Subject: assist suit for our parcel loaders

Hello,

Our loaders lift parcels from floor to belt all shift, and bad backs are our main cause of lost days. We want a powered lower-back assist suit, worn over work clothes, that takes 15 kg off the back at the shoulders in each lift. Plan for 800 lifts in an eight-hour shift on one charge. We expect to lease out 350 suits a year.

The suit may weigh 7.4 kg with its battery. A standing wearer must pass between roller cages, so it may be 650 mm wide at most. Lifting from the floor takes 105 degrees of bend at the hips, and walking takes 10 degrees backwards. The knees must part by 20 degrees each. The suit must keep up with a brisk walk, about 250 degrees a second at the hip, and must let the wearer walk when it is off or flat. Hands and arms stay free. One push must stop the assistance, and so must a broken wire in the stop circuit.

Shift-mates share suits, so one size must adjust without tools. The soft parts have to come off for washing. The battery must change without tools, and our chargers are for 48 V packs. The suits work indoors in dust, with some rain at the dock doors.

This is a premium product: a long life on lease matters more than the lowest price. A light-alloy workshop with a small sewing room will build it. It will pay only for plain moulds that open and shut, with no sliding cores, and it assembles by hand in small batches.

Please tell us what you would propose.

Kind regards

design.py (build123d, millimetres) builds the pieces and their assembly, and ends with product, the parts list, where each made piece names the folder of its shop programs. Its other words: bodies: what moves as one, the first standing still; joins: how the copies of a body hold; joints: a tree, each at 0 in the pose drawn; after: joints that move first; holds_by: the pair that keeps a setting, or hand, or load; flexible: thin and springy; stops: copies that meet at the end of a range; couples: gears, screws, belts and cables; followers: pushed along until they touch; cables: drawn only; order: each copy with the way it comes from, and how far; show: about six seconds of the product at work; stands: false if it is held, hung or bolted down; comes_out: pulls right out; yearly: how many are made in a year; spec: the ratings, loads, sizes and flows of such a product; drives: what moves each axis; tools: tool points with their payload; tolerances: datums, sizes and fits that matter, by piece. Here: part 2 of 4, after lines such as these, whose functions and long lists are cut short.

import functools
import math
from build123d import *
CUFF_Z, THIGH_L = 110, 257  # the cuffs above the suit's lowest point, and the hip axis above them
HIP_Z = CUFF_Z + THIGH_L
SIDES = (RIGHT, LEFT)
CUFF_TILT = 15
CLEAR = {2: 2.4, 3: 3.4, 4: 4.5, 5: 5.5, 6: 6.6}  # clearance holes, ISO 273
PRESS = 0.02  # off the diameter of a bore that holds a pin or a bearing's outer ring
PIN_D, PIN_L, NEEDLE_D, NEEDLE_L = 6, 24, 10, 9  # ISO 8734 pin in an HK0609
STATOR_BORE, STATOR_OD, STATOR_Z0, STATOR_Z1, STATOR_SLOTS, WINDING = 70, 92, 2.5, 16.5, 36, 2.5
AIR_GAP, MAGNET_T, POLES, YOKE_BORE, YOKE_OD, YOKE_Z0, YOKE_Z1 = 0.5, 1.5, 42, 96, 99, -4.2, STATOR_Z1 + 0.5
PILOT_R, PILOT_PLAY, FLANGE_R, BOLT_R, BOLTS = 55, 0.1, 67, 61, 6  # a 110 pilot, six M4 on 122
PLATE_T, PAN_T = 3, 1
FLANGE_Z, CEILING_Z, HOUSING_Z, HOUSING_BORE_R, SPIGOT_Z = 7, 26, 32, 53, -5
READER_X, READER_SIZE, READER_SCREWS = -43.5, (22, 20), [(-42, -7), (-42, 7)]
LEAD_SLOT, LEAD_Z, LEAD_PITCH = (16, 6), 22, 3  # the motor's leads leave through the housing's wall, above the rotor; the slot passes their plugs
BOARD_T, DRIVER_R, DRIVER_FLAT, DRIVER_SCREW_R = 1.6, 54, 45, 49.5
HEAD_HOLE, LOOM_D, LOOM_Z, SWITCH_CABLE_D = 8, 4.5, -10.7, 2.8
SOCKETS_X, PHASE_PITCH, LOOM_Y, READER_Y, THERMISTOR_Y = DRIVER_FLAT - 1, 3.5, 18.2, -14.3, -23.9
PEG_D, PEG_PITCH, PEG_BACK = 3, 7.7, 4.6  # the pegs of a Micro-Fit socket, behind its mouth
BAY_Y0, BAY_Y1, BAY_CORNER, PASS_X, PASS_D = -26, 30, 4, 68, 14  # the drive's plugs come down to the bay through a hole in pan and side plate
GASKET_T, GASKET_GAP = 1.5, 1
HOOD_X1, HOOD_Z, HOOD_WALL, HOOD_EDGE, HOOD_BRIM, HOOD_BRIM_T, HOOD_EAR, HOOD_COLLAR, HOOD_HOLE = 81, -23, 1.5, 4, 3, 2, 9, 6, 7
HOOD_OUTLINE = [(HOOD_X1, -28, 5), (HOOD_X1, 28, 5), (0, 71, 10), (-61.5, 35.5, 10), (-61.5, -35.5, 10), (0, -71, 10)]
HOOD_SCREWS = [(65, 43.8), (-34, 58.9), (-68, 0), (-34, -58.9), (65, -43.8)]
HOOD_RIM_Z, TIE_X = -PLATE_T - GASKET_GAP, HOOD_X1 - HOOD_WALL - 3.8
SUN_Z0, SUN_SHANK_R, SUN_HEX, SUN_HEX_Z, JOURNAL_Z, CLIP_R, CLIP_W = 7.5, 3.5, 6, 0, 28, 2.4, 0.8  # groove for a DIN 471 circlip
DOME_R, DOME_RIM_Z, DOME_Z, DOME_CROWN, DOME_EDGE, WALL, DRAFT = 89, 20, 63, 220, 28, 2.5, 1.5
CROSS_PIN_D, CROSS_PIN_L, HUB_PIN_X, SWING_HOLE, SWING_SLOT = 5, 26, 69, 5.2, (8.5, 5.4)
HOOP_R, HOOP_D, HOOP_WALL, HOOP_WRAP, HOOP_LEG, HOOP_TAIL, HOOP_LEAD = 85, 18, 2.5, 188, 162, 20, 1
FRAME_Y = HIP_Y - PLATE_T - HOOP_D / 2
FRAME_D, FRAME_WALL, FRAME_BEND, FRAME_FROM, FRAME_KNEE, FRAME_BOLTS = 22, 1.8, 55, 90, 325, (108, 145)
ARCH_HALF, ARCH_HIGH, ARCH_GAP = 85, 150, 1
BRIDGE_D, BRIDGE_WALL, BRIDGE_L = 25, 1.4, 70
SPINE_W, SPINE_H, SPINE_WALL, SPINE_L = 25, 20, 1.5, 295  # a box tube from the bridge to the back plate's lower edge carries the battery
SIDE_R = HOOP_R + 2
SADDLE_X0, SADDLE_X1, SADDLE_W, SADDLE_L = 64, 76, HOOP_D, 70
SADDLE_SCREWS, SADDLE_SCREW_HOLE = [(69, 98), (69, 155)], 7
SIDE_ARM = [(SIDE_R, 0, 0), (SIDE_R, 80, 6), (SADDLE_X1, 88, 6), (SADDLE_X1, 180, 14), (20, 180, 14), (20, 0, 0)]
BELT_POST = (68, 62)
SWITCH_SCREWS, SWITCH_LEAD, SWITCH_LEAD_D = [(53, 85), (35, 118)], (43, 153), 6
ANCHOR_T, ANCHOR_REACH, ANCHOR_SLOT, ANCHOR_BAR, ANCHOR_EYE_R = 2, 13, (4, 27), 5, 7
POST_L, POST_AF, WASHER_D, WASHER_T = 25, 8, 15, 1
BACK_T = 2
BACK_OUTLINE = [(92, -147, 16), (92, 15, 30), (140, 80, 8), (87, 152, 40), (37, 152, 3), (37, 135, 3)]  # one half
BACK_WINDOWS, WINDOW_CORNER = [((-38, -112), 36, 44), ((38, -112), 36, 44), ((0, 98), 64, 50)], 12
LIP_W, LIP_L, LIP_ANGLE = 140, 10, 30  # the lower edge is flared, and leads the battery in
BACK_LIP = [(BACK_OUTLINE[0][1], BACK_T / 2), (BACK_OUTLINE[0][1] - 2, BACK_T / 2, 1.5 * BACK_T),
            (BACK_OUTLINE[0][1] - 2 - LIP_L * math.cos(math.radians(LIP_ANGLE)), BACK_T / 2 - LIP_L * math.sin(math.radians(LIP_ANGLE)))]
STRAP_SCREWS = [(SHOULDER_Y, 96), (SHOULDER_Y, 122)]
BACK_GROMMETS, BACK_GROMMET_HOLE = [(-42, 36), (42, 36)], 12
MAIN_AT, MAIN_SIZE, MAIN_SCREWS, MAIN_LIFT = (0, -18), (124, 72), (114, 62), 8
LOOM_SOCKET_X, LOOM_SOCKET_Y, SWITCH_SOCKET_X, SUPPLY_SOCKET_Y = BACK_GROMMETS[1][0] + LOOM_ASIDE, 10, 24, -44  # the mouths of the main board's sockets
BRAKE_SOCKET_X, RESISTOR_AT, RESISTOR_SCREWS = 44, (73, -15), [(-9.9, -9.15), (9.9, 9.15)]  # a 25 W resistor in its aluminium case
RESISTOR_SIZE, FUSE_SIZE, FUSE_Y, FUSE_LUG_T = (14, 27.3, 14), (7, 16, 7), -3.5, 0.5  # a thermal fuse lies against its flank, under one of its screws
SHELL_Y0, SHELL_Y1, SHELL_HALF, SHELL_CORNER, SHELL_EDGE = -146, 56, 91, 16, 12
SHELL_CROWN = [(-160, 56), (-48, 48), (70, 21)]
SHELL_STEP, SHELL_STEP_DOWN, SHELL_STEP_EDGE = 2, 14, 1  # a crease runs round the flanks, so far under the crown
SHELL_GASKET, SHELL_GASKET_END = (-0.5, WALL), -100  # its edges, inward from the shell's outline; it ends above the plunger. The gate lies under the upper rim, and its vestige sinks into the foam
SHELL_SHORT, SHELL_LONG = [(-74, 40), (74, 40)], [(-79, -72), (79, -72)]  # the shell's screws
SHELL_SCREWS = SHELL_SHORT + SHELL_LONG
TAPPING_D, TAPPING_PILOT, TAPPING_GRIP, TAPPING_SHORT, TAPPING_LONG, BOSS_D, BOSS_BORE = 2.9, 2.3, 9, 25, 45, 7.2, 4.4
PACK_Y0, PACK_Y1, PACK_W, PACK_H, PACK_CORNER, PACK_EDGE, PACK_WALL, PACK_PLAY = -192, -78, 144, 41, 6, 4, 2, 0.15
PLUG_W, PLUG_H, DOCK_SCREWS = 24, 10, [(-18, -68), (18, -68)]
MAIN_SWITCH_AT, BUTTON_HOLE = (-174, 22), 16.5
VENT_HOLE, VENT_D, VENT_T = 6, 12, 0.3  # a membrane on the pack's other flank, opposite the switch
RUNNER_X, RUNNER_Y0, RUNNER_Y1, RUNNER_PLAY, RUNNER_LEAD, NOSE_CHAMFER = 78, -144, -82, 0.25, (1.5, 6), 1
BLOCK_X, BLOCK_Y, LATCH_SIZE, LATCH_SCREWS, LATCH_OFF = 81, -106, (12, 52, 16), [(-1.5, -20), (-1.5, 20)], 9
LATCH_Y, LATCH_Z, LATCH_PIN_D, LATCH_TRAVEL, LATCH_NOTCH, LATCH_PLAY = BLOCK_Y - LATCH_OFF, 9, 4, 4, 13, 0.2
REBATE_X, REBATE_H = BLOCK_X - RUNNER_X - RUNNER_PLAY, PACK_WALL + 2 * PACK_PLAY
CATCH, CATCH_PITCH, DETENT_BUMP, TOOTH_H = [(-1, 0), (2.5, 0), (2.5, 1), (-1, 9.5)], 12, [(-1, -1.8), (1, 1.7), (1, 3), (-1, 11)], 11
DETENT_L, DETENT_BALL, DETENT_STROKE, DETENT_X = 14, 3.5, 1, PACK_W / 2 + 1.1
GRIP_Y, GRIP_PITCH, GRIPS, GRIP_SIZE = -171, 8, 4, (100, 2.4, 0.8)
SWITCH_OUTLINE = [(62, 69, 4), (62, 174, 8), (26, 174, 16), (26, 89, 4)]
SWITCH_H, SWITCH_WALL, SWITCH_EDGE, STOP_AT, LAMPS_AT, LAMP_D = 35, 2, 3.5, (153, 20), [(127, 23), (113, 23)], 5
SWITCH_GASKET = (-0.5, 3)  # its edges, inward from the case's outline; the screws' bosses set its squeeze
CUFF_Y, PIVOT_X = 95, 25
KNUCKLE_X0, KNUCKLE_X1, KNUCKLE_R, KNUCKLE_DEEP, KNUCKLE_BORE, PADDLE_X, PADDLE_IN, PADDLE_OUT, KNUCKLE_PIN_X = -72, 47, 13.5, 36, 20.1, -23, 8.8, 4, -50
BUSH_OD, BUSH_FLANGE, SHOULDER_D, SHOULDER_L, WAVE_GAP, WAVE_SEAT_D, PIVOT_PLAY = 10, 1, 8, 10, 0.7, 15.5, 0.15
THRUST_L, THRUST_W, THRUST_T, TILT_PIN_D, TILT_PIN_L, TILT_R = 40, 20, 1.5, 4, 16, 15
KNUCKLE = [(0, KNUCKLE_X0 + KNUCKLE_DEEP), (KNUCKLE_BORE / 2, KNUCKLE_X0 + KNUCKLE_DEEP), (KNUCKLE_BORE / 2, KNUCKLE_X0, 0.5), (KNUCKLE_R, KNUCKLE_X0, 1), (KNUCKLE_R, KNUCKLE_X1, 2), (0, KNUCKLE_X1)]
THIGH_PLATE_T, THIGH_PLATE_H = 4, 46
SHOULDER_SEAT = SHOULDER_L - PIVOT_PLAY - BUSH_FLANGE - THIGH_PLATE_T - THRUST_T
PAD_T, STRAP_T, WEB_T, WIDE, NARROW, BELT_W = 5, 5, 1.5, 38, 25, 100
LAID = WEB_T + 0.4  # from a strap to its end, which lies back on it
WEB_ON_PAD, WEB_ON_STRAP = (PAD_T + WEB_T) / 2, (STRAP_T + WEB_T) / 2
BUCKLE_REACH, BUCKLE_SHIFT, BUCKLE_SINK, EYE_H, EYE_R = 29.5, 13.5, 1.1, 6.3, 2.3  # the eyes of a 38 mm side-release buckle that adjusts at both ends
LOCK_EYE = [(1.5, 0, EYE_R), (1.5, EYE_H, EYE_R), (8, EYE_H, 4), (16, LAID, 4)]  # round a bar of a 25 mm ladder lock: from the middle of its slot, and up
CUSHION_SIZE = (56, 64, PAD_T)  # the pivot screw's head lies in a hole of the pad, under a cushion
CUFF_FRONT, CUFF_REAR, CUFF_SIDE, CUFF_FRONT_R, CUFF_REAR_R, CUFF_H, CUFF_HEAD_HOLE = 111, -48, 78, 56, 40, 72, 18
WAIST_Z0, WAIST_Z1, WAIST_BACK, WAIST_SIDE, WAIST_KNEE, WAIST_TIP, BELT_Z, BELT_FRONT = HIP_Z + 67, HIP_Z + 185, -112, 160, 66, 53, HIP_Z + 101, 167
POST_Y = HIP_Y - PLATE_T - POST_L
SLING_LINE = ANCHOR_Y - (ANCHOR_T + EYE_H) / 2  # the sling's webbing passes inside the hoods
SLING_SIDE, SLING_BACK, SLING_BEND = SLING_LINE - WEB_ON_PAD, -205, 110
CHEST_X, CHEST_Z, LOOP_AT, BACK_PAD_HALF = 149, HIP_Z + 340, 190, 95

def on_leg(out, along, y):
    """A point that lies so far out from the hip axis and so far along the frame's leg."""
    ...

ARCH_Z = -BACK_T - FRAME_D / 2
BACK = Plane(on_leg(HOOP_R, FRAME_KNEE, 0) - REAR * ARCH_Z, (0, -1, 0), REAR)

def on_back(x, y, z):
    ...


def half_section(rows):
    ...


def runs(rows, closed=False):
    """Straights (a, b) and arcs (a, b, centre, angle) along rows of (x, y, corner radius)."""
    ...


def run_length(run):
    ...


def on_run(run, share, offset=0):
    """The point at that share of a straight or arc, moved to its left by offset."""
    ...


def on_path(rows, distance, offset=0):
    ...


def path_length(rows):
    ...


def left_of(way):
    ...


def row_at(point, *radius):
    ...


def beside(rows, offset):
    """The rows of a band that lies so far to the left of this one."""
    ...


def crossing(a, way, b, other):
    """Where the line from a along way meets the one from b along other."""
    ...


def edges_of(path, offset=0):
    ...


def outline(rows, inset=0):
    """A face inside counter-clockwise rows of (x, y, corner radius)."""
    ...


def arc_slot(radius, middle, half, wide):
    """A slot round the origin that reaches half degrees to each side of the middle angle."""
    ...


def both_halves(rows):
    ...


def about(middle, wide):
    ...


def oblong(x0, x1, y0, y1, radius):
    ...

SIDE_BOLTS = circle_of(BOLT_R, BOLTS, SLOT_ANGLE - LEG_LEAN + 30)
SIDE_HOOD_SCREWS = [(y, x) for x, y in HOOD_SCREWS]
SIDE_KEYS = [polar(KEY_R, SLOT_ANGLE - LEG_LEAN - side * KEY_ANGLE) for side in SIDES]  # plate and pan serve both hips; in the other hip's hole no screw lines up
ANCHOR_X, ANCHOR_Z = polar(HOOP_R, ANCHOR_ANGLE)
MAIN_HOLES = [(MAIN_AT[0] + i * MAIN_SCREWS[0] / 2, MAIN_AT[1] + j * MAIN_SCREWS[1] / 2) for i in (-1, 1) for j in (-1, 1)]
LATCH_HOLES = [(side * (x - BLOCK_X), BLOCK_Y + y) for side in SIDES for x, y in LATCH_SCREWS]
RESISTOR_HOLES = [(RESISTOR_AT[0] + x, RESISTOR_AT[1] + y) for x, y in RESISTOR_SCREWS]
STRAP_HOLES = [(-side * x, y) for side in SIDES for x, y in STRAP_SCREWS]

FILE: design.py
def side_plate_face():
    with BuildSketch(mode=Mode.PRIVATE) as face:
        add(outline(SIDE_ARM))
        Circle(SIDE_R)
        fillet([v for v in face.vertices() if abs(v.X - SIDE_ARM[-1][0]) < 0.01 and v.Y < SIDE_R], 10)
        add(outline([(y, x, radius) for x, y, radius in reversed(HOOD_OUTLINE)], -HOOD_BRIM - 4))  # the land for the hood's gasket
        Circle(PILOT_R, mode=Mode.SUBTRACT)
        for points, d in ((SIDE_BOLTS + SIDE_KEYS, CLEAR[4]), ([BELT_POST], CLEAR[5]), (SADDLE_SCREWS, SADDLE_SCREW_HOLE), (SWITCH_SCREWS, CLEAR[3]),
                          ([SWITCH_LEAD], SWITCH_LEAD_D), ([(0, PASS_X)], PASS_D)):
            with Locations(points):
                Circle(d / 2, mode=Mode.SUBTRACT)
    return face.sketch


def make_side_plate():
    face = side_plate_face()
    with BuildPart() as plate:
        extrude(face, PLATE_T, (0, 0, 1))
        with Locations(SIDE_HOOD_SCREWS):
            Hole(1.5)
    return plate.part


SADDLE_Y, SADDLE_HOLES = sum(FRAME_BOLTS) / 2, [(way * (FRAME_BOLTS[1] - FRAME_BOLTS[0]) / 2, 0) for way in SIDES]
SADDLE_THREADS = [(along - SADDLE_Y, out - HOOP_R) for out, along in SADDLE_SCREWS]


def make_saddle():
    """The frame tube's axis is x. It is tapped through, and so serves both hips."""
    with BuildPart() as saddle:
        with BuildSketch(Plane.YZ):
            with Locations((0, SADDLE_X1 - HOOP_R)):
                Rectangle(SADDLE_W, SADDLE_X1 - SADDLE_X0, align=(Align.CENTER, Align.MAX))
            Circle(FRAME_D / 2, mode=Mode.SUBTRACT)
        extrude(amount=SADDLE_L / 2, both=True)
        with Locations(SADDLE_HOLES):
            Hole(CLEAR[5] / 2, HOOP_R - SADDLE_X0)
        with Locations([Location((x, 0, z), (90, 0, 0)) for x, z in SADDLE_THREADS]):
            Hole(2.5)
    return saddle.part


def make_bridge():
    with BuildPart() as bridge:
        with BuildSketch():
            Circle(BRIDGE_D / 2)
            Circle(BRIDGE_D / 2 - BRIDGE_WALL, mode=Mode.SUBTRACT)
        extrude(amount=BRIDGE_L / 2, both=True)
    return bridge.part


SPINE_MIDDLE = (FRAME_D - SPINE_H) / 2


def make_spine():
    """The bridge's axis is z, and the back plate lies towards +y."""
    with BuildPart() as spine:
        with BuildSketch(Plane.YZ):
            with Locations((SPINE_MIDDLE, 0)):
                Rectangle(SPINE_H, SPINE_W)
                Rectangle(SPINE_H - 2 * SPINE_WALL, SPINE_W - 2 * SPINE_WALL, mode=Mode.SUBTRACT)
        extrude(amount=-SPINE_L)
        Hole(BRIDGE_D / 2)
    return spine.part


def back_plate_face():
    with BuildSketch(mode=Mode.PRIVATE) as face:
        add(outline(both_halves(BACK_OUTLINE)))
        for at, wide, high in BACK_WINDOWS:
            with Locations(at):
                RectangleRounded(wide, high, WINDOW_CORNER, mode=Mode.SUBTRACT)
        for points, d in ((STRAP_HOLES, CLEAR[5]), (BACK_GROMMETS, BACK_GROMMET_HOLE), (MAIN_HOLES + DOCK_SCREWS + SHELL_SCREWS + RESISTOR_HOLES, CLEAR[3]), (LATCH_HOLES, CLEAR[4])):
            with Locations(points):
                Circle(d / 2, mode=Mode.SUBTRACT)
    return face.sketch


def make_back_plate():
    face = back_plate_face()
    with BuildPart() as plate:
        extrude(face, BACK_T, (0, 0, 1))
        extrude(Plane.YZ * band_section(BACK_LIP, BACK_T), LIP_W / 2, both=True)
    return plate.part


def make_main_board():
    with BuildPart() as board:
        with BuildSketch():
            RectangleRounded(*MAIN_SIZE, 3)
            with GridLocations(*MAIN_SCREWS, 2, 2):
                Circle(1.6, mode=Mode.SUBTRACT)
            with Locations([(side * LOOM_SOCKET_X, LOOM_SOCKET_Y - MAIN_AT[1] - PEG_BACK) for side in SIDES]), GridLocations(PEG_PITCH, 1, 2, 1):
                Circle(PEG_D / 2, mode=Mode.SUBTRACT)
            with Locations((BRAKE_SOCKET_X, SUPPLY_SOCKET_Y - MAIN_AT[1] + PEG_BACK)):
                Circle(PEG_D / 2, mode=Mode.SUBTRACT)
        extrude(amount=BOARD_T)
    return board.part


def rebate_edge():
    """The side of a latch block's rebate, flared at both ends."""
    (flare, along), end = RUNNER_LEAD, LATCH_SIZE[1] / 2
    return [(REBATE_X - flare, end), (REBATE_X, end - along), (REBATE_X, along - end), (REBATE_X - flare, -end)]


def make_latch_block():
    """The pack lies towards +x. One piece serves both sides, so it has the plunger's thread and the detent's."""
    wide, long, _ = LATCH_SIZE
    with BuildPart() as block:
        Box(*LATCH_SIZE, align=(Align.CENTER, Align.CENTER, Align.MIN))
        with BuildSketch():
            Polygon(*rebate_edge(), (wide, -long / 2), (wide, long / 2), align=None)
        extrude(amount=REBATE_H, mode=Mode.SUBTRACT)
        with Locations(LATCH_SCREWS):
            Hole(2)
        for y, d in ((-LATCH_OFF, 8), (LATCH_OFF, 6)):
            with Locations(Location((0, y, LATCH_Z), (0, 90, 0))):
                Hole(d / 2)
    return block.part


def make_cuff_knuckle():
    """Along z as the thigh tube's end is along the wearer's x; y points away from the thigh."""
    with BuildPart() as knuckle:
        revolve(half_section(KNUCKLE), Axis.Z)
        with BuildSketch(Plane.XY.offset(PADDLE_X)):  # two flats leave the paddle
            Circle(KNUCKLE_R + 1)
            with Locations((0, PADDLE_OUT)):
                Rectangle(3 * KNUCKLE_R, PADDLE_IN + PADDLE_OUT, align=(Align.CENTER, Align.MAX), mode=Mode.SUBTRACT)
        extrude(amount=KNUCKLE_X1 - PADDLE_X, mode=Mode.SUBTRACT)
        with Locations(Location((0, -PADDLE_IN, PIVOT_X), (90, 0, 0))):
            CounterBoreHole(3, SHOULDER_D / 2, SHOULDER_SEAT, 2 * KNUCKLE_R)
            Hole(WAVE_SEAT_D / 2, WAVE_GAP - PIVOT_PLAY)
        for z, d in ((PIVOT_X - TILT_R, TILT_PIN_D - PRESS), (KNUCKLE_PIN_X, CROSS_PIN_D)):
            with Locations(Location((0, 0, z), (90, 0, 0))):
                Hole(d / 2)
    return knuckle.part


def make_thrust_washer():
    with BuildPart() as washer:
        with BuildSketch():
            SlotOverall(THRUST_L, THRUST_W)
            Circle(SHOULDER_D / 2 + 0.2, mode=Mode.SUBTRACT)
            with Locations((-TILT_R, 0)):
                Circle(TILT_PIN_D / 2 + 0.2, mode=Mode.SUBTRACT)
        extrude(amount=THRUST_T)
    return washer.part


# ---- Moulded cases: each is a body, less its room and notches, with bosses
def drafted(rows, high, edge, inset=0, crown=None):
    """A drafted block on z = 0 with a rounded top edge; with an inset, the room in it. crown: three points of an arched top."""
    foot, lean = -bool(inset), math.tan(math.radians(DRAFT))
    with BuildPart(mode=Mode.PRIVATE) as body:
        extrude(Pos(0, 0, foot) * outline(rows, inset + foot * lean), high - inset - foot, (0, 0, 1), taper=DRAFT)
        if crown:
            arc = Edge.make_three_point_arc(*crown)
            with BuildSketch(Plane.YZ):
                with Locations(arc.arc_center):
                    Circle(arc.radius - inset)
            extrude(amount=200, both=True, mode=Mode.INTERSECT)
        if edge > inset:
            fillet(max(body.faces(), key=lambda face: face.center().Z).edges(), edge - inset)
    return body.part


def notch(plane, wide, high, deep):
    """A drafted opening up from a case's rim; the plane lies in the wall, with y up."""
    lean = high * math.tan(math.radians(3))
    with BuildPart(mode=Mode.PRIVATE) as opening:
        extrude(plane * outline([(wide / 2 + lean, -1, 0), (wide / 2, high, 1.5), (-wide / 2, high, 1.5), (-wide / 2 - lean, -1, 0)]), deep / 2, both=True)
    return opening.part


def screw_boss(at, reach, room, inside, foot=0):
    """A boss from its foot up into the wall, cored up to it: clear of the screw, which reaches so far, but for its grip."""
    lean, step = math.tan(math.radians(0.6)), reach - TAPPING_GRIP
    roof = max(point.Z for point, _ in room.find_intersection_points(Axis((*at, 0), (0, 0, 1))))
    with BuildPart(mode=Mode.PRIVATE) as boss:
        revolve(Pos(at) * half_section([(BOSS_BORE / 2, foot), (BOSS_D / 2, foot), (BOSS_D / 2 + (roof + 3) * lean, roof + 3), (0, roof + 3), (0, roof), (TAPPING_PILOT / 2 - 0.15, roof),
                                        (TAPPING_PILOT / 2, step), (BOSS_BORE / 2 - step * lean, step - 0.8)]), Axis((*at, 0), (0, 0, 1)))
        add(inside, mode=Mode.INTERSECT)
    return boss.part


@functools.cache
def shell_bodies():
    """Outside, room, what stands in the room, and the notches for the battery and its plunger."""
    rows = oblong(-SHELL_HALF, SHELL_HALF, SHELL_Y0, SHELL_Y1, SHELL_CORNER)
    upper = oblong(SHELL_STEP - SHELL_HALF, SHELL_HALF - SHELL_STEP, SHELL_Y0 + SHELL_STEP, SHELL_Y1 - SHELL_STEP, SHELL_CORNER - SHELL_STEP)
    crease = [(y, z - SHELL_STEP_DOWN) for y, z in SHELL_CROWN]
    outside, half_way, room = (drafted(rows, 70, SHELL_STEP_EDGE, inset, crease) + drafted(upper, 70, SHELL_EDGE, inset, SHELL_CROWN) for inset in (0, WALL / 2, WALL))
    mouth = Plane((0, SHELL_Y0, 0), (1, 0, 0), (0, -1, 0))
    notches = [notch(mouth, PACK_W, PACK_H + 1, 20), notch(mouth, 2 * RUNNER_X + 2, TOOTH_H + 4, 20),
               notch(Plane((-SHELL_HALF, LATCH_Y, 0), (0, -1, 0), (-1, 0, 0)), LATCH_NOTCH, LATCH_Z + LATCH_NOTCH / 2, 10)]
    with BuildPart(mode=Mode.PRIVATE) as ribs:  # two ribs back the shell over the battery
        with BuildSketch(Plane.XZ.offset(-PACK_Y1)):
            with Locations([(x, PACK_H + 1) for x in (-45, 45)]):
                Polygon((-0.6, 0), (0.6, 0), (0.8, 16), (-0.8, 16), align=None)
        extrude(amount=PACK_Y1 - SHELL_Y0)
        add(half_way, mode=Mode.INTERSECT)
    bosses = [screw_boss(at, length - BACK_T, room, half_way) for points, length in ((SHELL_SHORT, TAPPING_SHORT), (SHELL_LONG, TAPPING_LONG)) for at in points]
    with BuildPart(mode=Mode.PRIVATE) as stepped:  # the rim stands back for its gasket; the bosses and the lower rim sit on the plate, and set the squeeze
        add(outside)
        with Locations((0, SHELL_GASKET_END, 0)):
            Box(3 * SHELL_HALF, 2 * SHELL_HALF, 2 * GASKET_GAP, align=(Align.CENTER, Align.MIN, Align.CENTER), mode=Mode.SUBTRACT)
    return stepped.part, room, [*bosses, ribs.part], notches


@functools.cache
def pack_bodies():
    rows = oblong(-PACK_W / 2, PACK_W / 2, PACK_Y0, PACK_Y1, PACK_CORNER)
    block, room = (drafted(rows, PACK_H - PACK_WALL, PACK_EDGE, inset) for inset in (0, PACK_WALL))
    catch_y = LATCH_Y + LATCH_PIN_D / 2 + LATCH_PLAY
    with BuildPart(mode=Mode.PRIVATE) as outside:
        add(block)
        for way, y, tooth in ((-1, catch_y, CATCH), (-1, catch_y + CATCH_PITCH, CATCH), (1, LATCH_Y, DETENT_BUMP)):
            with BuildSketch():
                Polygon(*((way * (PACK_W / 2 + out), y + along) for out, along in tooth[::way]), align=None)
            extrude(amount=TOOTH_H, taper=DRAFT)
        with BuildSketch(Plane.XY.offset(PACK_H - PACK_WALL)):  # ribs for the fingers
            with Locations((0, GRIP_Y)), GridLocations(1, GRIP_PITCH, 1, GRIPS):
                SlotOverall(*GRIP_SIZE[:2])
        extrude(amount=GRIP_SIZE[2], taper=20)
    return outside.part, room, [], [notch(Plane((0, PACK_Y1, 0), (-1, 0, 0), (0, 1, 0)), PLUG_W, PLUG_H, 10)]


@functools.cache
def hood_bodies():
    """The rim lies on the gasket, and the collars on the side plate."""
    block, room = (drafted(HOOD_OUTLINE, HOOD_RIM_Z - HOOD_Z, HOOD_EDGE, inset) for inset in (0, HOOD_WALL))
    with BuildPart(mode=Mode.PRIVATE) as outside:
        add(block)
        with BuildSketch():  # the brim with its ears
            add(outline(HOOD_OUTLINE, -HOOD_BRIM))
            for screw in HOOD_SCREWS:
                SlotCenterPoint(Vector(screw) * 0.9, screw, HOOD_EAR)
        extrude(amount=HOOD_BRIM_T)
    with BuildPart(mode=Mode.PRIVATE) as collars:
        with BuildSketch(), Locations(HOOD_SCREWS):
            Circle(HOOD_COLLAR / 2)
            Circle(CLEAR[3] / 2, mode=Mode.SUBTRACT)
        extrude(amount=-GASKET_GAP)
    with BuildPart(mode=Mode.PRIVATE) as pins:
        with Locations(HOOD_SCREWS):
            Cylinder(CLEAR[3] / 2, 3 * HOOD_BRIM_T)
    return outside.part, room, [collars.part], [pins.part]


@functools.cache
def switch_bodies():
    outside, half_way, room = (drafted(SWITCH_OUTLINE, SWITCH_H, SWITCH_EDGE, inset) for inset in (0, SWITCH_WALL / 2, SWITCH_WALL))
    return outside, room, [screw_boss(at, TAPPING_SHORT - PLATE_T - GASKET_GAP, room, half_way, -GASKET_GAP) for at in SWITCH_SCREWS], []


def on_wall(x, y, z, way):
    """A place on a drafted wall whose foot is at x, and which faces that way along x."""
    normal = Vector(way * math.cos(math.radians(DRAFT)), 0, math.sin(math.radians(DRAFT)))
    return Plane((x - way * z * math.tan(math.radians(DRAFT)), y, z), (0, 1, 0), normal)


PACK_RIM_Z = PACK_PLAY + PACK_WALL
PACK_HOLES = [(on_wall(way * PACK_W / 2, MAIN_SWITCH_AT[0], MAIN_SWITCH_AT[1] - PACK_RIM_Z, way), d) for way, d in ((1, BUTTON_HOLE), (-1, VENT_HOLE))]
HOOD_HOLES = [(on_wall(HOOD_X1, -LOOM_Y, HOOD_RIM_Z - LOOM_Z, 1), HOOD_HOLE)]
SWITCH_HOLES = [(on_wall(SWITCH_OUTLINE[0][0], *at, 1), d) for at, d in ((STOP_AT, BUTTON_HOLE), *((at, LAMP_D) for at in LAMPS_AT))]


def moulded_case(bodies, holes=()):
    outside, room, inside, notches = bodies
    with BuildPart() as case:
        add(outside)
        add(room, mode=Mode.SUBTRACT)
        for feature in inside:
            add(feature)
        for opening in notches:
            add(opening, mode=Mode.SUBTRACT)
        for plane, d in holes:  # drilled in a jig after moulding
            with Locations(plane):
                Hole(d / 2, 3)
    return case.part


def make_back_shell():
    return moulded_case(shell_bodies())


def make_battery_case():
    return moulded_case(pack_bodies(), PACK_HOLES)


def make_switch_case():
    return moulded_case(switch_bodies(), SWITCH_HOLES)


def make_plug_hood():
    return moulded_case(hood_bodies(), HOOD_HOLES)


def gasket(rows, outer, inner):
    """Closed-cell EPDM foam with an adhesive back, at its free thickness."""
    with BuildPart() as ring:
        with BuildSketch():
            add(outline(rows, outer))
            add(outline(rows, inner), mode=Mode.SUBTRACT)
        extrude(amount=GASKET_T)
    return ring.part


def make_hood_gasket():
    return gasket(HOOD_OUTLINE, -HOOD_BRIM, HOOD_WALL)


def make_switch_gasket():
    return gasket(SWITCH_OUTLINE, *SWITCH_GASKET)


def make_shell_gasket():
    """It runs across the top and down both sides."""
    closed = gasket(oblong(-SHELL_HALF, SHELL_HALF, SHELL_Y0, SHELL_Y1, SHELL_CORNER), *SHELL_GASKET)
    with BuildPart() as strip:
        add(closed)
        with Locations((0, SHELL_GASKET_END + 0.5, 0)):
            Box(3 * SHELL_HALF, 2 * SHELL_HALF, 3 * GASKET_T, align=(Align.CENTER, Align.MAX, Align.CENTER), mode=Mode.SUBTRACT)
    return strip.part


@functools.cache
def lid_bodies():
    """The lid, and the chamfer under its nose."""
    rows = oblong(-PACK_W / 2, PACK_W / 2, PACK_Y0, PACK_Y1, PACK_CORNER)
    ramp, along = PACK_WALL / 2, RUNNER_LEAD[1]
    with BuildPart(mode=Mode.PRIVATE) as lid:
        with BuildSketch(Plane.YZ):  # the runners, with a ramp at the nose
            Polygon((RUNNER_Y0, 0), (RUNNER_Y1, 0), (RUNNER_Y1, ramp), (RUNNER_Y1 - along, PACK_WALL), (RUNNER_Y0, PACK_WALL), align=None)
        extrude(amount=RUNNER_X, both=True)
        extrude(outline(oblong(-RUNNER_X, RUNNER_X, RUNNER_Y0, RUNNER_Y1, 3)), PACK_WALL, (0, 0, 1), mode=Mode.INTERSECT)
        extrude(outline(rows), PACK_WALL, (0, 0, 1))
        with BuildSketch(Plane.XY.offset(PACK_WALL)):  # a tongue locates the case for welding
            add(outline(rows, PACK_WALL + 0.15))
            add(outline(rows, PACK_WALL + 1.35), mode=Mode.SUBTRACT)
            with Locations((0, PACK_Y1)):
                Rectangle(PLUG_W + 8, 12, mode=Mode.SUBTRACT)
        extrude(amount=1.5)
    with BuildPart(mode=Mode.PRIVATE) as nose:
        with BuildSketch(Plane.YZ):
            Polygon((PACK_Y1 - 2 * NOSE_CHAMFER, 0), (PACK_Y1, 0), (PACK_Y1, NOSE_CHAMFER), align=None)
        extrude(amount=RUNNER_X, both=True)
    return lid.part, nose.part


def make_battery_lid():
    plate, nose = lid_bodies()
    with BuildPart() as lid:
        add(plate)
        add(nose, mode=Mode.SUBTRACT)
    return lid.part


# ---- Bands: straps, pads and the thigh plate, each cut flat and then bent
def band_section(rows, thick):
    path = runs(rows)
    ends = [Edge.make_line(on_run(run, share, -thick / 2), on_run(run, share, thick / 2)) for run, share in ((path[0], 0), (path[-1], 1))]
    return Face(Wire([*edges_of(path, thick / 2), *edges_of(path, -thick / 2), *ends]))


def band_edges(heights, share):
    """Lower and upper edge at that share of a band's length, on a smooth curve through evenly spaced pairs; two pairs give straight edges."""
    if len(heights) == 2:
        return [a + (b - a) * share for a, b in zip(*heights)]
    rows = [heights[0], *heights, heights[-1]]
    k = min(max(int(share * (len(heights) - 1)), 0), len(heights) - 2)
    t = share * (len(heights) - 1) - k
    return [b + t * ((c - a) / 2 + t * (a - 2.5 * b + 2 * c - d / 2 + t * (1.5 * (b - c) + (d - a) / 2))) for a, b, c, d in zip(*rows[k:k + 4])]


def band(path, thick, heights, corner=0, holes=()):
    """heights: (lower, upper) edges, one pair or several along the band; holes: (distance along it, z, diameter)."""
    low, high, length = min(h[0] for h in heights), max(h[1] for h in heights), path_length(path)
    over = 5 * (len(heights) > 1)
    with BuildPart() as part:
        extrude(Pos(0, 0, low - over) * band_section(path, thick), high - low + 2 * over, (0, 0, 1))
        if over:
            count = round(length / 14)
            stations = [-1 + (length + 2) * k / count for k in range(count + 1)]
            loft([Face(Wire.make_polygon([on_path(path, s, way * thick) + Vector(0, 0, band_edges(heights, s / length)[top]) for way, top in ((-1, 0), (1, 0), (1, 1), (-1, 1))]))
                  for s in stations], mode=Mode.INTERSECT)
        if corner:
            tips = [on_path(path, s) for s in (0, length)]
            fillet([e for e in part.edges() if abs(e.length - thick) < 0.05 and min((Vector(e.center().X, e.center().Y) - tip).length for tip in tips) < 0.1], corner)
        for s, z, d in holes:
            with Locations(Plane(on_path(path, s) + Vector(0, 0, z), z_dir=on_path(path, s, 1) - on_path(path, s))):
                Cylinder(d / 2, thick + 1, mode=Mode.SUBTRACT)
    return part.part

def eye(x, way, tail=28):
    """A strap that runs towards y = 0 at this x passes through a buckle's slot, and turns back on that side."""
    return [(x, BUCKLE_REACH, EYE_R), (x + way * EYE_H, BUCKLE_REACH, EYE_R), (x + way * EYE_H, BUCKLE_REACH + 10, 6), (x + way * LAID, BUCKLE_REACH + tail)]


def at_lock(lock, rows):
    """Rows of (along, up, bend radius) at a ladder lock, which is given as its slot, the way to the strap that it adjusts, and its upper side."""
    slot, way, up = lock
    return [row_at(slot + way * along + up * rise, *radius) for along, rise, *radius in rows]


def fixed_end(lock, rows):
    """The same for the strap that is sewn round the lock's other bar."""
    return at_lock(lock, [(-along, *rest) for along, *rest in rows])


def mirrored(rows):
    return [*rows, *((row[0], -row[1], *row[2:]) for row in reversed(rows))]


def side_view(point):
    return point.X, point.Z


CUFF_GAP, PLATE_FROM = 33, 1
PLATE_ON_PAD = (PAD_T + THIGH_PLATE_T) / 2
THIGH_PAD_PATH = mirrored([(CUFF_REAR, CUFF_GAP), (CUFF_REAR, CUFF_SIDE, CUFF_REAR_R), (CUFF_FRONT, CUFF_SIDE, CUFF_FRONT_R)])
THIGH_PAD = dict(path=THIGH_PAD_PATH, thick=PAD_T, heights=[about(0, CUFF_H)],
                 holes=[(sum(map(run_length, runs(THIGH_PAD_PATH)[:2])) + PIVOT_X - CUFF_REAR - CUFF_REAR_R, 0, CUFF_HEAD_HOLE)])
THIGH_PLATE = dict(path=[(PLATE_FROM, CUFF_SIDE + PLATE_ON_PAD), (CUFF_FRONT + PLATE_ON_PAD, CUFF_SIDE + PLATE_ON_PAD, CUFF_FRONT_R + PLATE_ON_PAD), (CUFF_FRONT + PLATE_ON_PAD, -18)],
                   thick=THIGH_PLATE_T, heights=[about(0, THIGH_PLATE_H)], corner=10, holes=[(PIVOT_X - PLATE_FROM, 0, BUSH_OD)])
TILT_SLOT_W = TILT_PIN_D + 0.6
TILT_SLOT_HALF = CUFF_TILT - math.degrees((TILT_SLOT_W - TILT_PIN_D) / 2 / TILT_R) + 0.1
THIGH_STRAP = dict(path=[(PLATE_FROM - 1, CUFF_SIDE + WEB_ON_PAD), (CUFF_REAR - WEB_ON_PAD, CUFF_SIDE + WEB_ON_PAD, CUFF_REAR_R + WEB_ON_PAD), *eye(CUFF_REAR - WEB_ON_PAD, -1)],
                   thick=WEB_T, heights=[about(0, WIDE)])
# The inner strap is sewn at its start only. Its free end lets the cuff out, and is pulled forward to tighten it
INNER_THIGH_STRAP = {**THIGH_STRAP, "path": [*THIGH_STRAP["path"][:4], (CUFF_REAR - WEB_ON_PAD - EYE_H, CUFF_SIDE + WEB_ON_PAD + LAID, 45), (58, CUFF_SIDE + WEB_ON_PAD + LAID)]}
# Two keepers are bar-tacked to the pad like belt loops. The finished cuff slides over the plate's free end, and buttons on the pivot screw's head
KEEPER = dict(path=[(way * x, rise + WEB_T / 2, *radius) for way in SIDES for x, rise, *radius in
                    [(THIGH_PLATE_H / 2 + 1, THIGH_PLATE_T, EYE_R), (THIGH_PLATE_H / 2 + 3.5, 0, EYE_R), (CUFF_H / 2, 0)][::way]], thick=WEB_T, heights=[about(0, NARROW)])
KEEPERS_AT = [sum(map(run_length, runs(THIGH_PAD_PATH)[:3])) + 22, path_length(THIGH_PAD_PATH) / 2]
CUFF_FLAP = [(30, 26, 0), (4, 52, 20), (0, 76, 30), (-20, 112, 12), (-48, 60, 20), (-42, 26, 0)]  # the cuff's hook-and-loop tabs
CUFF_TAIL = [(18, -26, 0), (102, -CUFF_Z, 5), (114, -CUFF_Z, 5), (140, -74, 5), (84, -26, 0)]

WAIST_BEND, BELT_TOP = 60, BELT_Z - WIDE / 2 + BELT_W


def waist_path(tip):
    return mirrored([(WAIST_KNEE + tip, WAIST_SIDE - tip), (WAIST_KNEE, WAIST_SIDE, WAIST_BEND), (WAIST_BACK, WAIST_SIDE, WAIST_BEND)])


WAIST_PATH, BELT_PATH = waist_path(WAIST_TIP), beside(waist_path(25), -WEB_ON_PAD)
WAIST_PAD = dict(path=WAIST_PATH, thick=PAD_T, heights=[(WAIST_Z0, WAIST_Z1)], corner=24)
WAIST_BELT = dict(path=BELT_PATH, thick=WEB_T, heights=[(BELT_TOP - BELT_W, BELT_TOP)])  # nothing stiff is fixed to it, so it closes all round the waist
# The straps are sewn to the belt, short of the pad's tips, and both are drawn through the buckle: the girth runs from 810 to 1150.
STRAP_OUT, WAIST_END_Y = WEB_ON_PAD + WEB_T, 85
BELT_LINE = WAIST_KNEE + WAIST_SIDE + STRAP_OUT * math.sqrt(2)  # x + y where a strap passes the pad's slanted end
WAIST_STRAP = dict(path=[(30, WAIST_SIDE + STRAP_OUT), (BELT_LINE - WAIST_SIDE - STRAP_OUT, WAIST_SIDE + STRAP_OUT, WAIST_BEND + STRAP_OUT), (BELT_FRONT, BELT_LINE - BELT_FRONT, 30),
                         *eye(BELT_FRONT, 1)[:2], (BELT_FRONT + EYE_H, WAIST_END_Y)], thick=WEB_T, heights=[about(0, WIDE)])
WAIST_TAIL = dict(path=[(BELT_FRONT + EYE_H - WEB_T, BELT_Z + WIDE / 2), (BELT_FRONT + EYE_H - WEB_T, HIP_Z + 60, 120), (BELT_FRONT - 12, HIP_Z - 75)],
                  thick=WEB_T, heights=[about(WIDE / 2 - WAIST_END_Y, WIDE)])

# The sling dips under the battery.
SLING_RISE = [(HIP_Z + low, HIP_Z + high) for low, high in ((-22, 58), (-44, 61), (-58, 61), (-59, 61), (-58, 63), (-47, 78), (-29, 96), (-13, 92), (-7, 53), (-6, 48), (-6, 48))]
HIP_SLING = dict(path=mirrored([(ANCHOR_X + 10, SLING_SIDE), (SLING_BACK, SLING_SIDE, SLING_BEND)]), thick=PAD_T, heights=SLING_RISE + SLING_RISE[-2::-1], corner=20)
# A sling loop, sewn shut through each anchor's slot, runs back to a ladder lock. The sling's strap is sewn to the pad's middle, and is drawn tight through both locks
SLING_LOCK, SLING_EYE = ((Vector(x, SLING_LINE), Vector(-1, 0), Vector(0, 1)) for x in (-88, ANCHOR_X - ANCHOR_REACH - (ANCHOR_SLOT[0] - WEB_T) / 2))
SLING_STRAP = dict(path=mirrored([*at_lock(SLING_LOCK, [(90, -26), (50, LAID, 60), *LOCK_EYE[::-1]]), (SLING_BACK - WEB_ON_PAD, SLING_LINE, SLING_BEND + WEB_ON_PAD)]),
                   thick=WEB_T, heights=[about(0, NARROW)])
SLING_LOOP = dict(path=[*fixed_end(SLING_LOCK, [(54, LAID), *LOCK_EYE[::-1]]), *at_lock(SLING_EYE, [(0, 0, EYE_R), (0, EYE_H, EYE_R), (6, EYE_H, 3), (10.5, LAID, 3), (49, LAID)])],
                  thick=WEB_T, heights=[about(0, NARROW)])
# The suit hangs from the belt by the hip tails, whose free ends lie over the domes. Each runs through a lock on a hanger tab, which is screwed
# through both its layers to the side plate's post, and carries the sling's wing. These rows are (distance from the middle, height).
HANGER_X, HANGER_Z = side_view(on_leg(*BELT_POST, 0))
TAB_Y, TAB_END = POST_Y - WASHER_T - WEB_T / 2 - LAID, 11
TAB_TOP, TAIL_FOOT = Vector(TAB_Y, HANGER_Z + TAB_END), Vector(WAIST_SIDE + STRAP_OUT, BELT_TOP - 36)
HANGER_WAY = (TAIL_FOOT - TAB_TOP).normalized()
HANGER_LOCK = (TAB_TOP + HANGER_WAY * 15, HANGER_WAY, -left_of(HANGER_WAY))
HIP_TAIL = dict(path=[(TAIL_FOOT.X, BELT_TOP), row_at(TAIL_FOOT, 6), *at_lock(HANGER_LOCK, [*LOCK_EYE, (30, LAID, 4)]),
                      (192, HIP_Z + 172, 12), (262, HIP_Z + 80, 60), (275, HIP_Z + 15, 120), (275, HIP_Z - 16)], thick=WEB_T, heights=[about(0, NARROW)])
TAB_FOOT = [(SLING_LINE, HIP_Z + 36), (SLING_LINE, HIP_Z + 65, 6), (TAB_Y, HANGER_Z - TAB_END - 2, 6)]
TAB_PATH = [*TAB_FOOT, row_at(TAB_TOP, 6), *fixed_end(HANGER_LOCK, LOCK_EYE[:3]), (TAB_Y + LAID, TAB_TOP.Y, 4), (TAB_Y + LAID, HANGER_Z - TAB_END)]
HANGER_TAB = dict(path=TAB_PATH, thick=WEB_T, heights=[about(0, NARROW)],
                  holes=[(s, 0, CLEAR[5]) for s in (path_length([*TAB_FOOT, (TAB_Y, HANGER_Z)]), path_length(TAB_PATH) - TAB_END)])

# Bands that are drawn in side view stand along the wearer's right.
# Over each shoulder, webbing runs from the back plate to a ladder lock. The shoulder tail comes up from the side webbing, through the lock, and hangs free: it takes up 130 and lets out 250.
STRAP_FROM = STRAP_SCREWS[0][1] - 20
ARCH_TOP, CREST, COLLAR = Vector(side_view(on_back(0, ARCH_HIGH + 22, WEB_T / 2))), Vector(103, HIP_Z + 641), Vector(CHEST_X + WEB_ON_STRAP, HIP_Z + 465)
SHOULDER_LINE = [side_view(on_back(0, STRAP_FROM, WEB_T / 2)), row_at(ARCH_TOP, 30), row_at(CREST, 58), row_at(COLLAR, 200), (COLLAR.X, CHEST_Z - 32)]
RISE, DROP = (CREST - ARCH_TOP).normalized(), (COLLAR - CREST).normalized()
SHOULDER_LOCK = (CREST + DROP * 122, DROP, left_of(DROP))
SHOULDER_WEBBING = dict(path=[*SHOULDER_LINE[:3], *fixed_end(SHOULDER_LOCK, [*LOCK_EYE, (40, LAID)])], thick=WEB_T, heights=[about(0, NARROW)],
                        holes=[(y - STRAP_FROM, 0, CLEAR[5]) for _, y in STRAP_SCREWS])
SHOULDER_STRAP = dict(path=beside([row_at(ARCH_TOP + RISE * 20), *SHOULDER_LINE[2:]], -WEB_ON_STRAP), thick=STRAP_T,
                      heights=[about(y, wide) for y, wide in ((70, 48), (72, 54), (78, 59), (84, 62), (86, 60), (84, 55), (76, 51), (68, 48), (64, 48))])
RIB_X, RIB_Y = CHEST_X + STRAP_T, FRAME_Y - FRAME_D / 2 - 2 * WEB_T - STRAP_T / 2
CHEST_LINE = RIB_X + WEB_ON_STRAP + WEB_T
TAIL_X = CHEST_LINE + EYE_H + WEB_T
SHOULDER_TAIL = dict(path=[(CHEST_LINE + WEB_T, CHEST_Z - WIDE / 2), (CHEST_LINE + WEB_T, CHEST_Z + 30, 30), (COLLAR.X, CHEST_Z + 80, 30), SHOULDER_LINE[3], *at_lock(SHOULDER_LOCK, LOCK_EYE),
                           row_at(crossing(COLLAR + left_of(DROP) * LAID, DROP, Vector(TAIL_X, 0), Vector(0, 1)), 200),
                           (TAIL_X, CHEST_Z - 40, 200), (CHEST_X + 2, HIP_Z + 205, 70), (CHEST_X + 26, HIP_Z + 149)], thick=WEB_T, heights=[about(0, NARROW)])
# The back pad lies before the arch, and hangs from the shoulder straps.
PAD_LINE, PAD_UP, PAD_X = Vector(side_view(on_back(0, 0, ARCH_Z - (BRIDGE_D + PAD_T) / 2))), Vector(side_view(BACK.y_dir)), WAIST_BACK + PAD_T
PAD_TOP = crossing(PAD_LINE, PAD_UP, ARCH_TOP - left_of(RISE) * (WEB_ON_PAD + STRAP_T), RISE)
BACK_PAD = dict(path=[row_at(PAD_TOP + RISE * 32), row_at(PAD_TOP, 20), row_at(crossing(PAD_LINE, PAD_UP, Vector(PAD_X, 0), Vector(0, 1)), 150), (PAD_X, WAIST_Z1 - 60)],
                thick=PAD_T, heights=[about(0, 2 * BACK_PAD_HALF)], corner=20)
SIDE_STRAP = dict(path=[(RIB_X, -34), (RIB_X, -122, 60), (72, -RIB_Y, 80), (-6, -RIB_Y)],
                  thick=STRAP_T, heights=[about(CHEST_Z + rise, wide) for rise, wide in ((3, 50), (0, 54), (-16, 58), (-42, 58), (-71, 56), (-101, 40))])
# The side webbing runs along each side strap from the frame loop to the chest, where one box stitch goes through it, the chest strap and the shoulder tail
SIDE_WEBBING = dict(path=beside([(RIB_X, -50), *SIDE_STRAP["path"][1:]], WEB_ON_STRAP), thick=WEB_T, heights=[about(CHEST_Z + rise, 1.1 * NARROW) for rise in (13, -100)])
CHEST_STRAP = dict(path=[(CHEST_LINE, 90), *eye(CHEST_LINE, 1)[:3], (CHEST_LINE + WEB_T + LAID, 100)], thick=WEB_T, heights=[about(0, WIDE)])
# The frame loop goes round the frame tube, whose middle is its origin, and closes in a ladder lock on the side tab
LOOP_R, LOOP_END = (FRAME_D + WEB_T) / 2, 38
LOOP_LOCK = (Vector(80, LAID - LOOP_R), Vector(-1, 0), Vector(0, 1))
LOOP_BACK = [(8, LOOP_R, 12), (42, LAID - LOOP_R, 12)]
FRAME_LOOP = dict(path=[*fixed_end(LOOP_LOCK, [(LOOP_END, -LAID)]), (-LOOP_R, -LOOP_R, LOOP_R - 1), (-LOOP_R, LOOP_R, LOOP_R - 1), *LOOP_BACK, *at_lock(LOOP_LOCK, LOCK_EYE),
                        *beside([row_at(LOOP_LOCK[0]), LOOP_BACK[1], LOOP_BACK[0][:2]], -LAID)[1:]], thick=WEB_T, heights=[about(0, NARROW)])
SIDE_TAB = dict(path=fixed_end(LOOP_LOCK, [(LOOP_END, WEB_T - LAID), (LOCK_EYE[0][0], WEB_T - LAID, EYE_R), *LOCK_EYE[1:], (LOOP_END, WEB_T)]), thick=WEB_T, heights=[about(0, NARROW)])


def make_thigh_plate():
    blank = band(**THIGH_PLATE)
    with BuildPart() as plate:
        add(blank)
        with BuildSketch(Plane((PIVOT_X, CUFF_SIDE, 0), (1, 0, 0), (0, 1, 0))):  # the tilt pin's slot
            add(arc_slot(TILT_R, 180, TILT_SLOT_HALF, TILT_SLOT_W))
        extrude(amount=2 * PLATE_ON_PAD, mode=Mode.SUBTRACT)
    return plate.part


def make_thigh_pad():
    return band(**THIGH_PAD)


def make_thigh_strap():
    return band(**THIGH_STRAP)


def make_inner_thigh_strap():
    return band(**INNER_THIGH_STRAP)


def make_keeper():
    return band(**KEEPER)


def flat_tab(rows, thick=WEB_T):
    with BuildPart() as tab:
        extrude(outline(rows), thick, (0, 0, 1))
    return tab.part


def make_cushion():
    wide, high, thick = CUSHION_SIZE
    return flat_tab(oblong(*about(0, wide), *about(0, high), 10), thick)


def make_cuff_flap():
    return flat_tab(CUFF_FLAP)


def make_cuff_tail():
    return flat_tab(CUFF_TAIL)


def make_waist_pad():
    return band(**WAIST_PAD)


def make_waist_belt():
    return band(**WAIST_BELT)


def make_waist_strap():
    return band(**WAIST_STRAP)


def make_waist_tail():
    return band(**WAIST_TAIL)


def make_hip_sling():
    return band(**HIP_SLING)


def make_sling_strap():
    return band(**SLING_STRAP)


def make_sling_loop():
    return band(**SLING_LOOP)


def make_hanger_tab():
    return band(**HANGER_TAB)


def make_shoulder_webbing():
    return band(**SHOULDER_WEBBING)


def make_back_pad():
    return band(**BACK_PAD)


def make_shoulder_strap_right():
    return band(**SHOULDER_STRAP)


def make_shoulder_strap_left():
    return mirror(make_shoulder_strap_right(), Plane.XY)


def make_side_strap_right():
    return band(**SIDE_STRAP)


def make_side_strap_left():
    return mirror(make_side_strap_right(), Plane.XZ)


def make_side_webbing_right():
    return band(**SIDE_WEBBING)


def make_side_webbing_left():
    return mirror(make_side_webbing_right(), Plane.XZ)


def make_side_tab():
    return band(**SIDE_TAB)


def make_shoulder_tail():
    return band(**SHOULDER_TAIL)


def make_chest_strap():
    return band(**CHEST_STRAP)


def make_frame_loop():
    return band(**FRAME_LOOP)


def make_hip_tail():
    return band(**HIP_TAIL)


# ---- Bought parts
UP, DOWN = (Align.CENTER, Align.CENTER, Align.MIN), (Align.CENTER, Align.CENTER, Align.MAX)


def turned(rows):
    with BuildPart() as part:
        revolve(half_section(rows), Axis.Z)
    return part.part


def ring(bore, outside, high, bore_edge=0, outer_edge=0):
    inner, outer = ((edge,) * bool(edge) for edge in (bore_edge, outer_edge))
    return turned([(bore / 2, 0, *inner), (outside / 2, 0, *outer), (outside / 2, high, *outer), (bore / 2, high, *inner)])


def socket_screw(d, length, head, key):
    with BuildPart() as screw:
        revolve(half_section([(0, -length), (d / 2, -length, 0.12 * d), (d / 2, 0), *head, (0, head[-1][1])]), Axis.Z)
        with BuildSketch(Plane.XY.offset(head[-1][1])):
            RegularPolygon(key / 2, 6, major_radius=False)
        extrude(amount=-0.55 * head[-1][1], mode=Mode.SUBTRACT)
    return screw.part


def cap_screw(d, length):  # ISO 4762
    head, key = {2: (3.8, 1.5), 3: (5.5, 2.5), 4: (7, 3), 5: (8.5, 4)}[d]
    return socket_screw(d, length, [(head / 2, 0), (head / 2, d, 0.08 * d)], key)


def button_screw(d, length):  # ISO 7380
    head, key = {3: (5.7, 2), 4: (7.6, 2.5), 5: (9.5, 3)}[d]
    return socket_screw(d, length, [(head / 2, 0), (head / 2, 0.08 * d), (0.45 * head, 0.22 * d), (0.35 * head, 0.42 * d), (0.22 * head, 0.55 * d)], key)


def tapping_screw(length):  # ISO 7049, with a cross recess
    with BuildPart() as screw:
        revolve(half_section([(0, -length), (0.3, -length), (TAPPING_D / 2, 2.3 - length), (TAPPING_D / 2, 0), (2.75, 0), (2.75, 1.4), (1.8, 2.4), (0, 2.4)]), Axis.Z)
        with BuildSketch(Plane.XY.offset(2.4)):
            Rectangle(3, 0.7)
            Rectangle(0.7, 3)
        extrude(amount=-1.3, mode=Mode.SUBTRACT)
    return screw.part


def hexagon(bore, across, high, collar=0):
    """A nut; a lock nut has a collar."""
    with BuildPart() as nut:
        with BuildSketch():
            RegularPolygon(across / 2, 6, major_radius=False)
        extrude(amount=high)
        if collar:
            Cylinder(0.47 * across, high + collar, align=UP)
        Hole(bore / 2)
    return nut.part


def dowel(d, length):
    return turned([(0, 0), (d / 2, 0, 0.1 * d), (d / 2, length, 0.06 * d), (0, length)])


def grommet(hole, bore, panel, flange, lip):
    return turned([(bore / 2, -panel - lip), (flange / 2, -panel - lip, 0.4 * lip), (flange / 2, -panel), (hole / 2, -panel), (hole / 2, 0), (flange / 2, 0), (flange / 2, lip, 0.4 * lip), (bore / 2, lip)])


def cable_tie(d):
    with BuildPart() as tie:
        Cylinder(d / 2 + 1, 2.5, align=UP)
        with Locations((0, d / 2 + 0.3, 0)):
            Box(3.5, 4, 2.5, align=(Align.CENTER, Align.MIN, Align.MIN))
        Hole(d / 2)
    return tie.part


def make_lead_grommet():
    wide, high = LEAD_SLOT
    panel = PILOT_R - math.sqrt(HOUSING_BORE_R ** 2 - (wide / 2 + 1) ** 2)
    with BuildPart() as grommet:
        for z, lip, amount in ((0, 1, 1), (0, 0, -panel), (-panel, 1, -1)):
            with BuildSketch(Plane.XY.offset(z)):
                SlotOverall(wide + 2 * lip, high + 2 * lip, rotation=90)
                SlotOverall(4 * LEAD_PITCH, 2, rotation=90, mode=Mode.SUBTRACT)
            extrude(amount=amount)
    return grommet.part


def cable_plug(wide, high, long, lead, places=(0,)):
    """What stands out of its socket, along x, with its key and the bores for its leads."""
    with BuildPart() as plug:
        Box(long, wide, high, align=(Align.MIN, Align.CENTER, Align.CENTER))
        with Locations((0, 0, high / 2)):
            Box(0.8 * long, wide / 3, 0.8, align=(Align.MIN, Align.CENTER, Align.MIN))
        with Locations([Location((0, y, 0), (0, 90, 0)) for y in places]):
            Hole(lead / 2)
    return plug.part


RESISTOR_LUG, RESISTOR_LUG_Z, RESISTOR_FOOT = 25, 7, 3.2
FUSE_X = (RESISTOR_SIZE[0] + FUSE_SIZE[0]) / 2


def make_brake_resistor():
    with BuildPart() as resistor:
        Box(*RESISTOR_SIZE, align=UP)
        chamfer(resistor.edges().filter_by(Axis.Y).group_by(Axis.Z)[-1], 3)
        with Locations(RESISTOR_SCREWS):
            Box(8, 9, RESISTOR_FOOT, align=UP)
            Cylinder(CLEAR[3] / 2, RESISTOR_FOOT, align=UP, mode=Mode.SUBTRACT)
        with Locations(Location((0, 0, RESISTOR_LUG_Z), (90, 0, 0))):
            Cylinder(1.25, 2 * RESISTOR_LUG)
    return resistor.part


def make_thermal_fuse():
    """In the brake resistor's frame."""
    with BuildPart() as fuse:
        with Locations((FUSE_X, FUSE_Y, RESISTOR_FOOT)):
            Box(*FUSE_SIZE, align=UP)
        with BuildSketch(Plane.XY.offset(RESISTOR_FOOT)):  # its lug
            add(outline(oblong(*about(FUSE_X, FUSE_SIZE[0]), FUSE_Y, RESISTOR_SIZE[1] / 2, 1)))
            with Locations(RESISTOR_SCREWS[1]):
                Circle(CLEAR[3] / 2, mode=Mode.SUBTRACT)
        extrude(amount=FUSE_LUG_T)
    return fuse.part


def make_stator():
    with BuildPart() as stack:
        with BuildSketch(Plane.XY.offset(STATOR_Z0)):
            Circle(STATOR_OD / 2)
            Circle(STATOR_BORE / 2, mode=Mode.SUBTRACT)
            with PolarLocations(STATOR_OD / 2, STATOR_SLOTS):
                Rectangle(15, 1.6, mode=Mode.SUBTRACT)
        extrude(amount=STATOR_Z1 - STATOR_Z0)
    return stack.part


def make_winding():
    with BuildPart() as winding:
        with BuildSketch(Plane.XY.offset(STATOR_Z0 - WINDING)):
            Circle(STATOR_OD / 2 - 1.2)
            Circle(STATOR_BORE / 2 + 2.2, mode=Mode.SUBTRACT)
            with PolarLocations(STATOR_OD / 2, STATOR_SLOTS):
                Rectangle(14, 0.8, mode=Mode.SUBTRACT)
        extrude(amount=STATOR_Z1 - STATOR_Z0 + 2 * WINDING)
        with BuildSketch(Plane.XY.offset(STATOR_Z0)):  # the stack, which the coils pass through its slots
            Circle(STATOR_OD / 2)
            with PolarLocations(STATOR_OD / 2, STATOR_SLOTS):
                Rectangle(14.8, 1.5, mode=Mode.SUBTRACT)
        extrude(amount=STATOR_Z1 - STATOR_Z0, mode=Mode.SUBTRACT)
    return winding.part


def make_magnet_ring():
    with BuildPart() as rotor:
        with BuildSketch(Plane.XY.offset(STATOR_Z0 - 0.5)):
            Circle(YOKE_OD / 2)
            Circle(STATOR_OD / 2 + AIR_GAP, mode=Mode.SUBTRACT)
            with PolarLocations(STATOR_OD / 2 + AIR_GAP, POLES):
                Rectangle(2 * MAGNET_T - 0.1, 1, mode=Mode.SUBTRACT)
        extrude(amount=STATOR_Z1 - STATOR_Z0 + 1)
        revolve(half_section([(YOKE_BORE / 2, YOKE_Z0, 0.3), (YOKE_OD / 2, YOKE_Z0), (YOKE_OD / 2, YOKE_Z1), (YOKE_BORE / 2, YOKE_Z1)]), Axis.Z)
    return rotor.part


def make_circlip():  # DIN 471, 5 x 0.6
    with BuildPart() as clip:
        with BuildSketch():
            with Locations((0, 0.2)):
                Circle(CLIP_R + 0.9)
            with Locations((0, -3.2)):
                Rectangle(4.2, 2.4)
            Circle(CLIP_R, mode=Mode.SUBTRACT)
            Rectangle(0.8, 5, align=(Align.CENTER, Align.MAX), mode=Mode.SUBTRACT)
        extrude(amount=0.6)
    return clip.part


READER_H, ENCODER_R = 3, 32


def make_encoder_reader():
    with BuildPart() as reader:
        with BuildSketch():
            with Locations((READER_X, 0)):
                RectangleRounded(*READER_SIZE, 2)
            with Locations(READER_SCREWS):
                Circle(CLEAR[2] / 2, mode=Mode.SUBTRACT)
        extrude(amount=READER_H)
    return reader.part


def make_shoulder_screw():  # the shoulder's end is at z = 0
    with BuildPart() as screw:
        revolve(half_section([(0, -8.5), (3, -8.5, 0.6), (3, -2), (2.3, -2), (2.3, 0), (SHOULDER_D / 2, 0, 0.2), (SHOULDER_D / 2, SHOULDER_L),
                              (8, SHOULDER_L), (8, SHOULDER_L + 3, 0.8), (0, SHOULDER_L + 3)]), Axis.Z)
        with BuildSketch(Plane.XY.offset(SHOULDER_L + 3)):
            RegularPolygon(2, 6, major_radius=False)
        extrude(amount=-3, mode=Mode.SUBTRACT)
    return screw.part


def make_spring_pin():  # ISO 8752
    with BuildPart() as pin:
        Cylinder(CROSS_PIN_D / 2, CROSS_PIN_L, align=DOWN)
        chamfer(pin.edges().filter_by(GeomType.CIRCLE), 1, 0.5)
        Cylinder(CROSS_PIN_D / 2 - 1, CROSS_PIN_L, align=DOWN, mode=Mode.SUBTRACT)
        Box(0.6, CROSS_PIN_D, CROSS_PIN_L, align=(Align.CENTER, Align.MAX, Align.MAX), mode=Mode.SUBTRACT)
    return pin.part


def make_needle_cup():  # HK0609
    with BuildPart() as cup:
        Cylinder(NEEDLE_D / 2, NEEDLE_L)
        fillet(cup.edges().filter_by(GeomType.CIRCLE), 0.4)
        Cylinder(NEEDLE_D / 2 - 0.5, NEEDLE_L - 1, mode=Mode.SUBTRACT)
        Cylinder(PIN_D / 2 + 0.3, NEEDLE_L, mode=Mode.SUBTRACT)  # the lips keep the cage in
    return Pos(0, 0, NEEDLE_L / 2) * cup.part


def make_needles():
    middle = (PIN_D + 1.5) / 2
    with BuildPart() as needles:
        Cylinder(middle + 0.375, NEEDLE_L - 1.2)  # the cage
        Cylinder(middle - 0.3, NEEDLE_L - 1, mode=Mode.SUBTRACT)
        with PolarLocations(middle, 12):
            Cylinder(0.74, NEEDLE_L - 2.2)
    return Pos(0, 0, NEEDLE_L / 2) * needles.part


def hexagon_standoff(d, across, length):
    with BuildPart() as standoff:
        Cylinder(0.59 * across, length, align=UP)
        chamfer(standoff.edges().filter_by(GeomType.CIRCLE), 0.08 * across)
        with BuildSketch():
            RegularPolygon(across / 2, 6, major_radius=False, rotation=30)
        extrude(amount=length, mode=Mode.INTERSECT)
        Hole(d / 2)
    return standoff.part


def make_plate_grommet():
    with BuildPart() as grommet:
        with Locations((0, 0, 1), (0, 0, -BACK_T - 1)):
            Cylinder(8, 2)
        fillet(grommet.edges(), 0.8)
        Cylinder(BACK_GROMMET_HOLE / 2, BACK_T, align=DOWN)
        Hole(4)
        fillet(grommet.edges().filter_by(GeomType.CIRCLE).filter_by(lambda edge: abs(edge.radius - 4) < 0.01), 0.4)
    return grommet.part


def make_hoop_plug():
    bore, rib = HOOP_D / 2 - HOOP_WALL, 0.2  # the ribs stand proud of the tube's bore, and bend as they go in
    ribs = [point for z in (-7, -4.5, -2) for point in ((bore - 1, z - 0.5), (bore + rib, z), (bore + rib, z + 0.3), (bore - 1, z + 0.3))]
    return turned([(0, 1), (bore - 2, 1), (bore - 2, -8), (bore - 1, -8), *ribs, (bore - 1, 0), (HOOP_D / 2 - 0.1, 0), (HOOP_D / 2 - 0.1, 2.4, 1), (0, 2.4)])


PLUNGER_THREAD = 11


def make_plunger_body():
    with BuildPart() as body:
        revolve(half_section([(0, -PLUNGER_THREAD), (4, -PLUNGER_THREAD, 0.6), (4, 0), (0, 0)]), Axis.Z)
        with BuildSketch():
            RegularPolygon(5, 6, major_radius=False)
        extrude(amount=5)
        Hole(2.03)
    return body.part


def make_detent_body():
    ball = DETENT_BALL / 2
    with BuildPart() as body:
        revolve(half_section([(0, -DETENT_L), (3, -DETENT_L, 0.5), (3, 0, 0.5), (ball - 0.06, 0), (ball - 0.06, -0.2), (ball + 0.05, -0.2), (ball + 0.05, -8.6), (0, -8.6)]), Axis.Z)
        with Locations((0, 0, -DETENT_L)):
            Box(8, 1, 1.2, align=UP, mode=Mode.SUBTRACT)
    return body.part


def make_detent_ball():
    with BuildPart() as ball:
        with Locations((0, 0, DETENT_STROKE - DETENT_BALL / 2)):
            Sphere(DETENT_BALL / 2)
    return ball.part
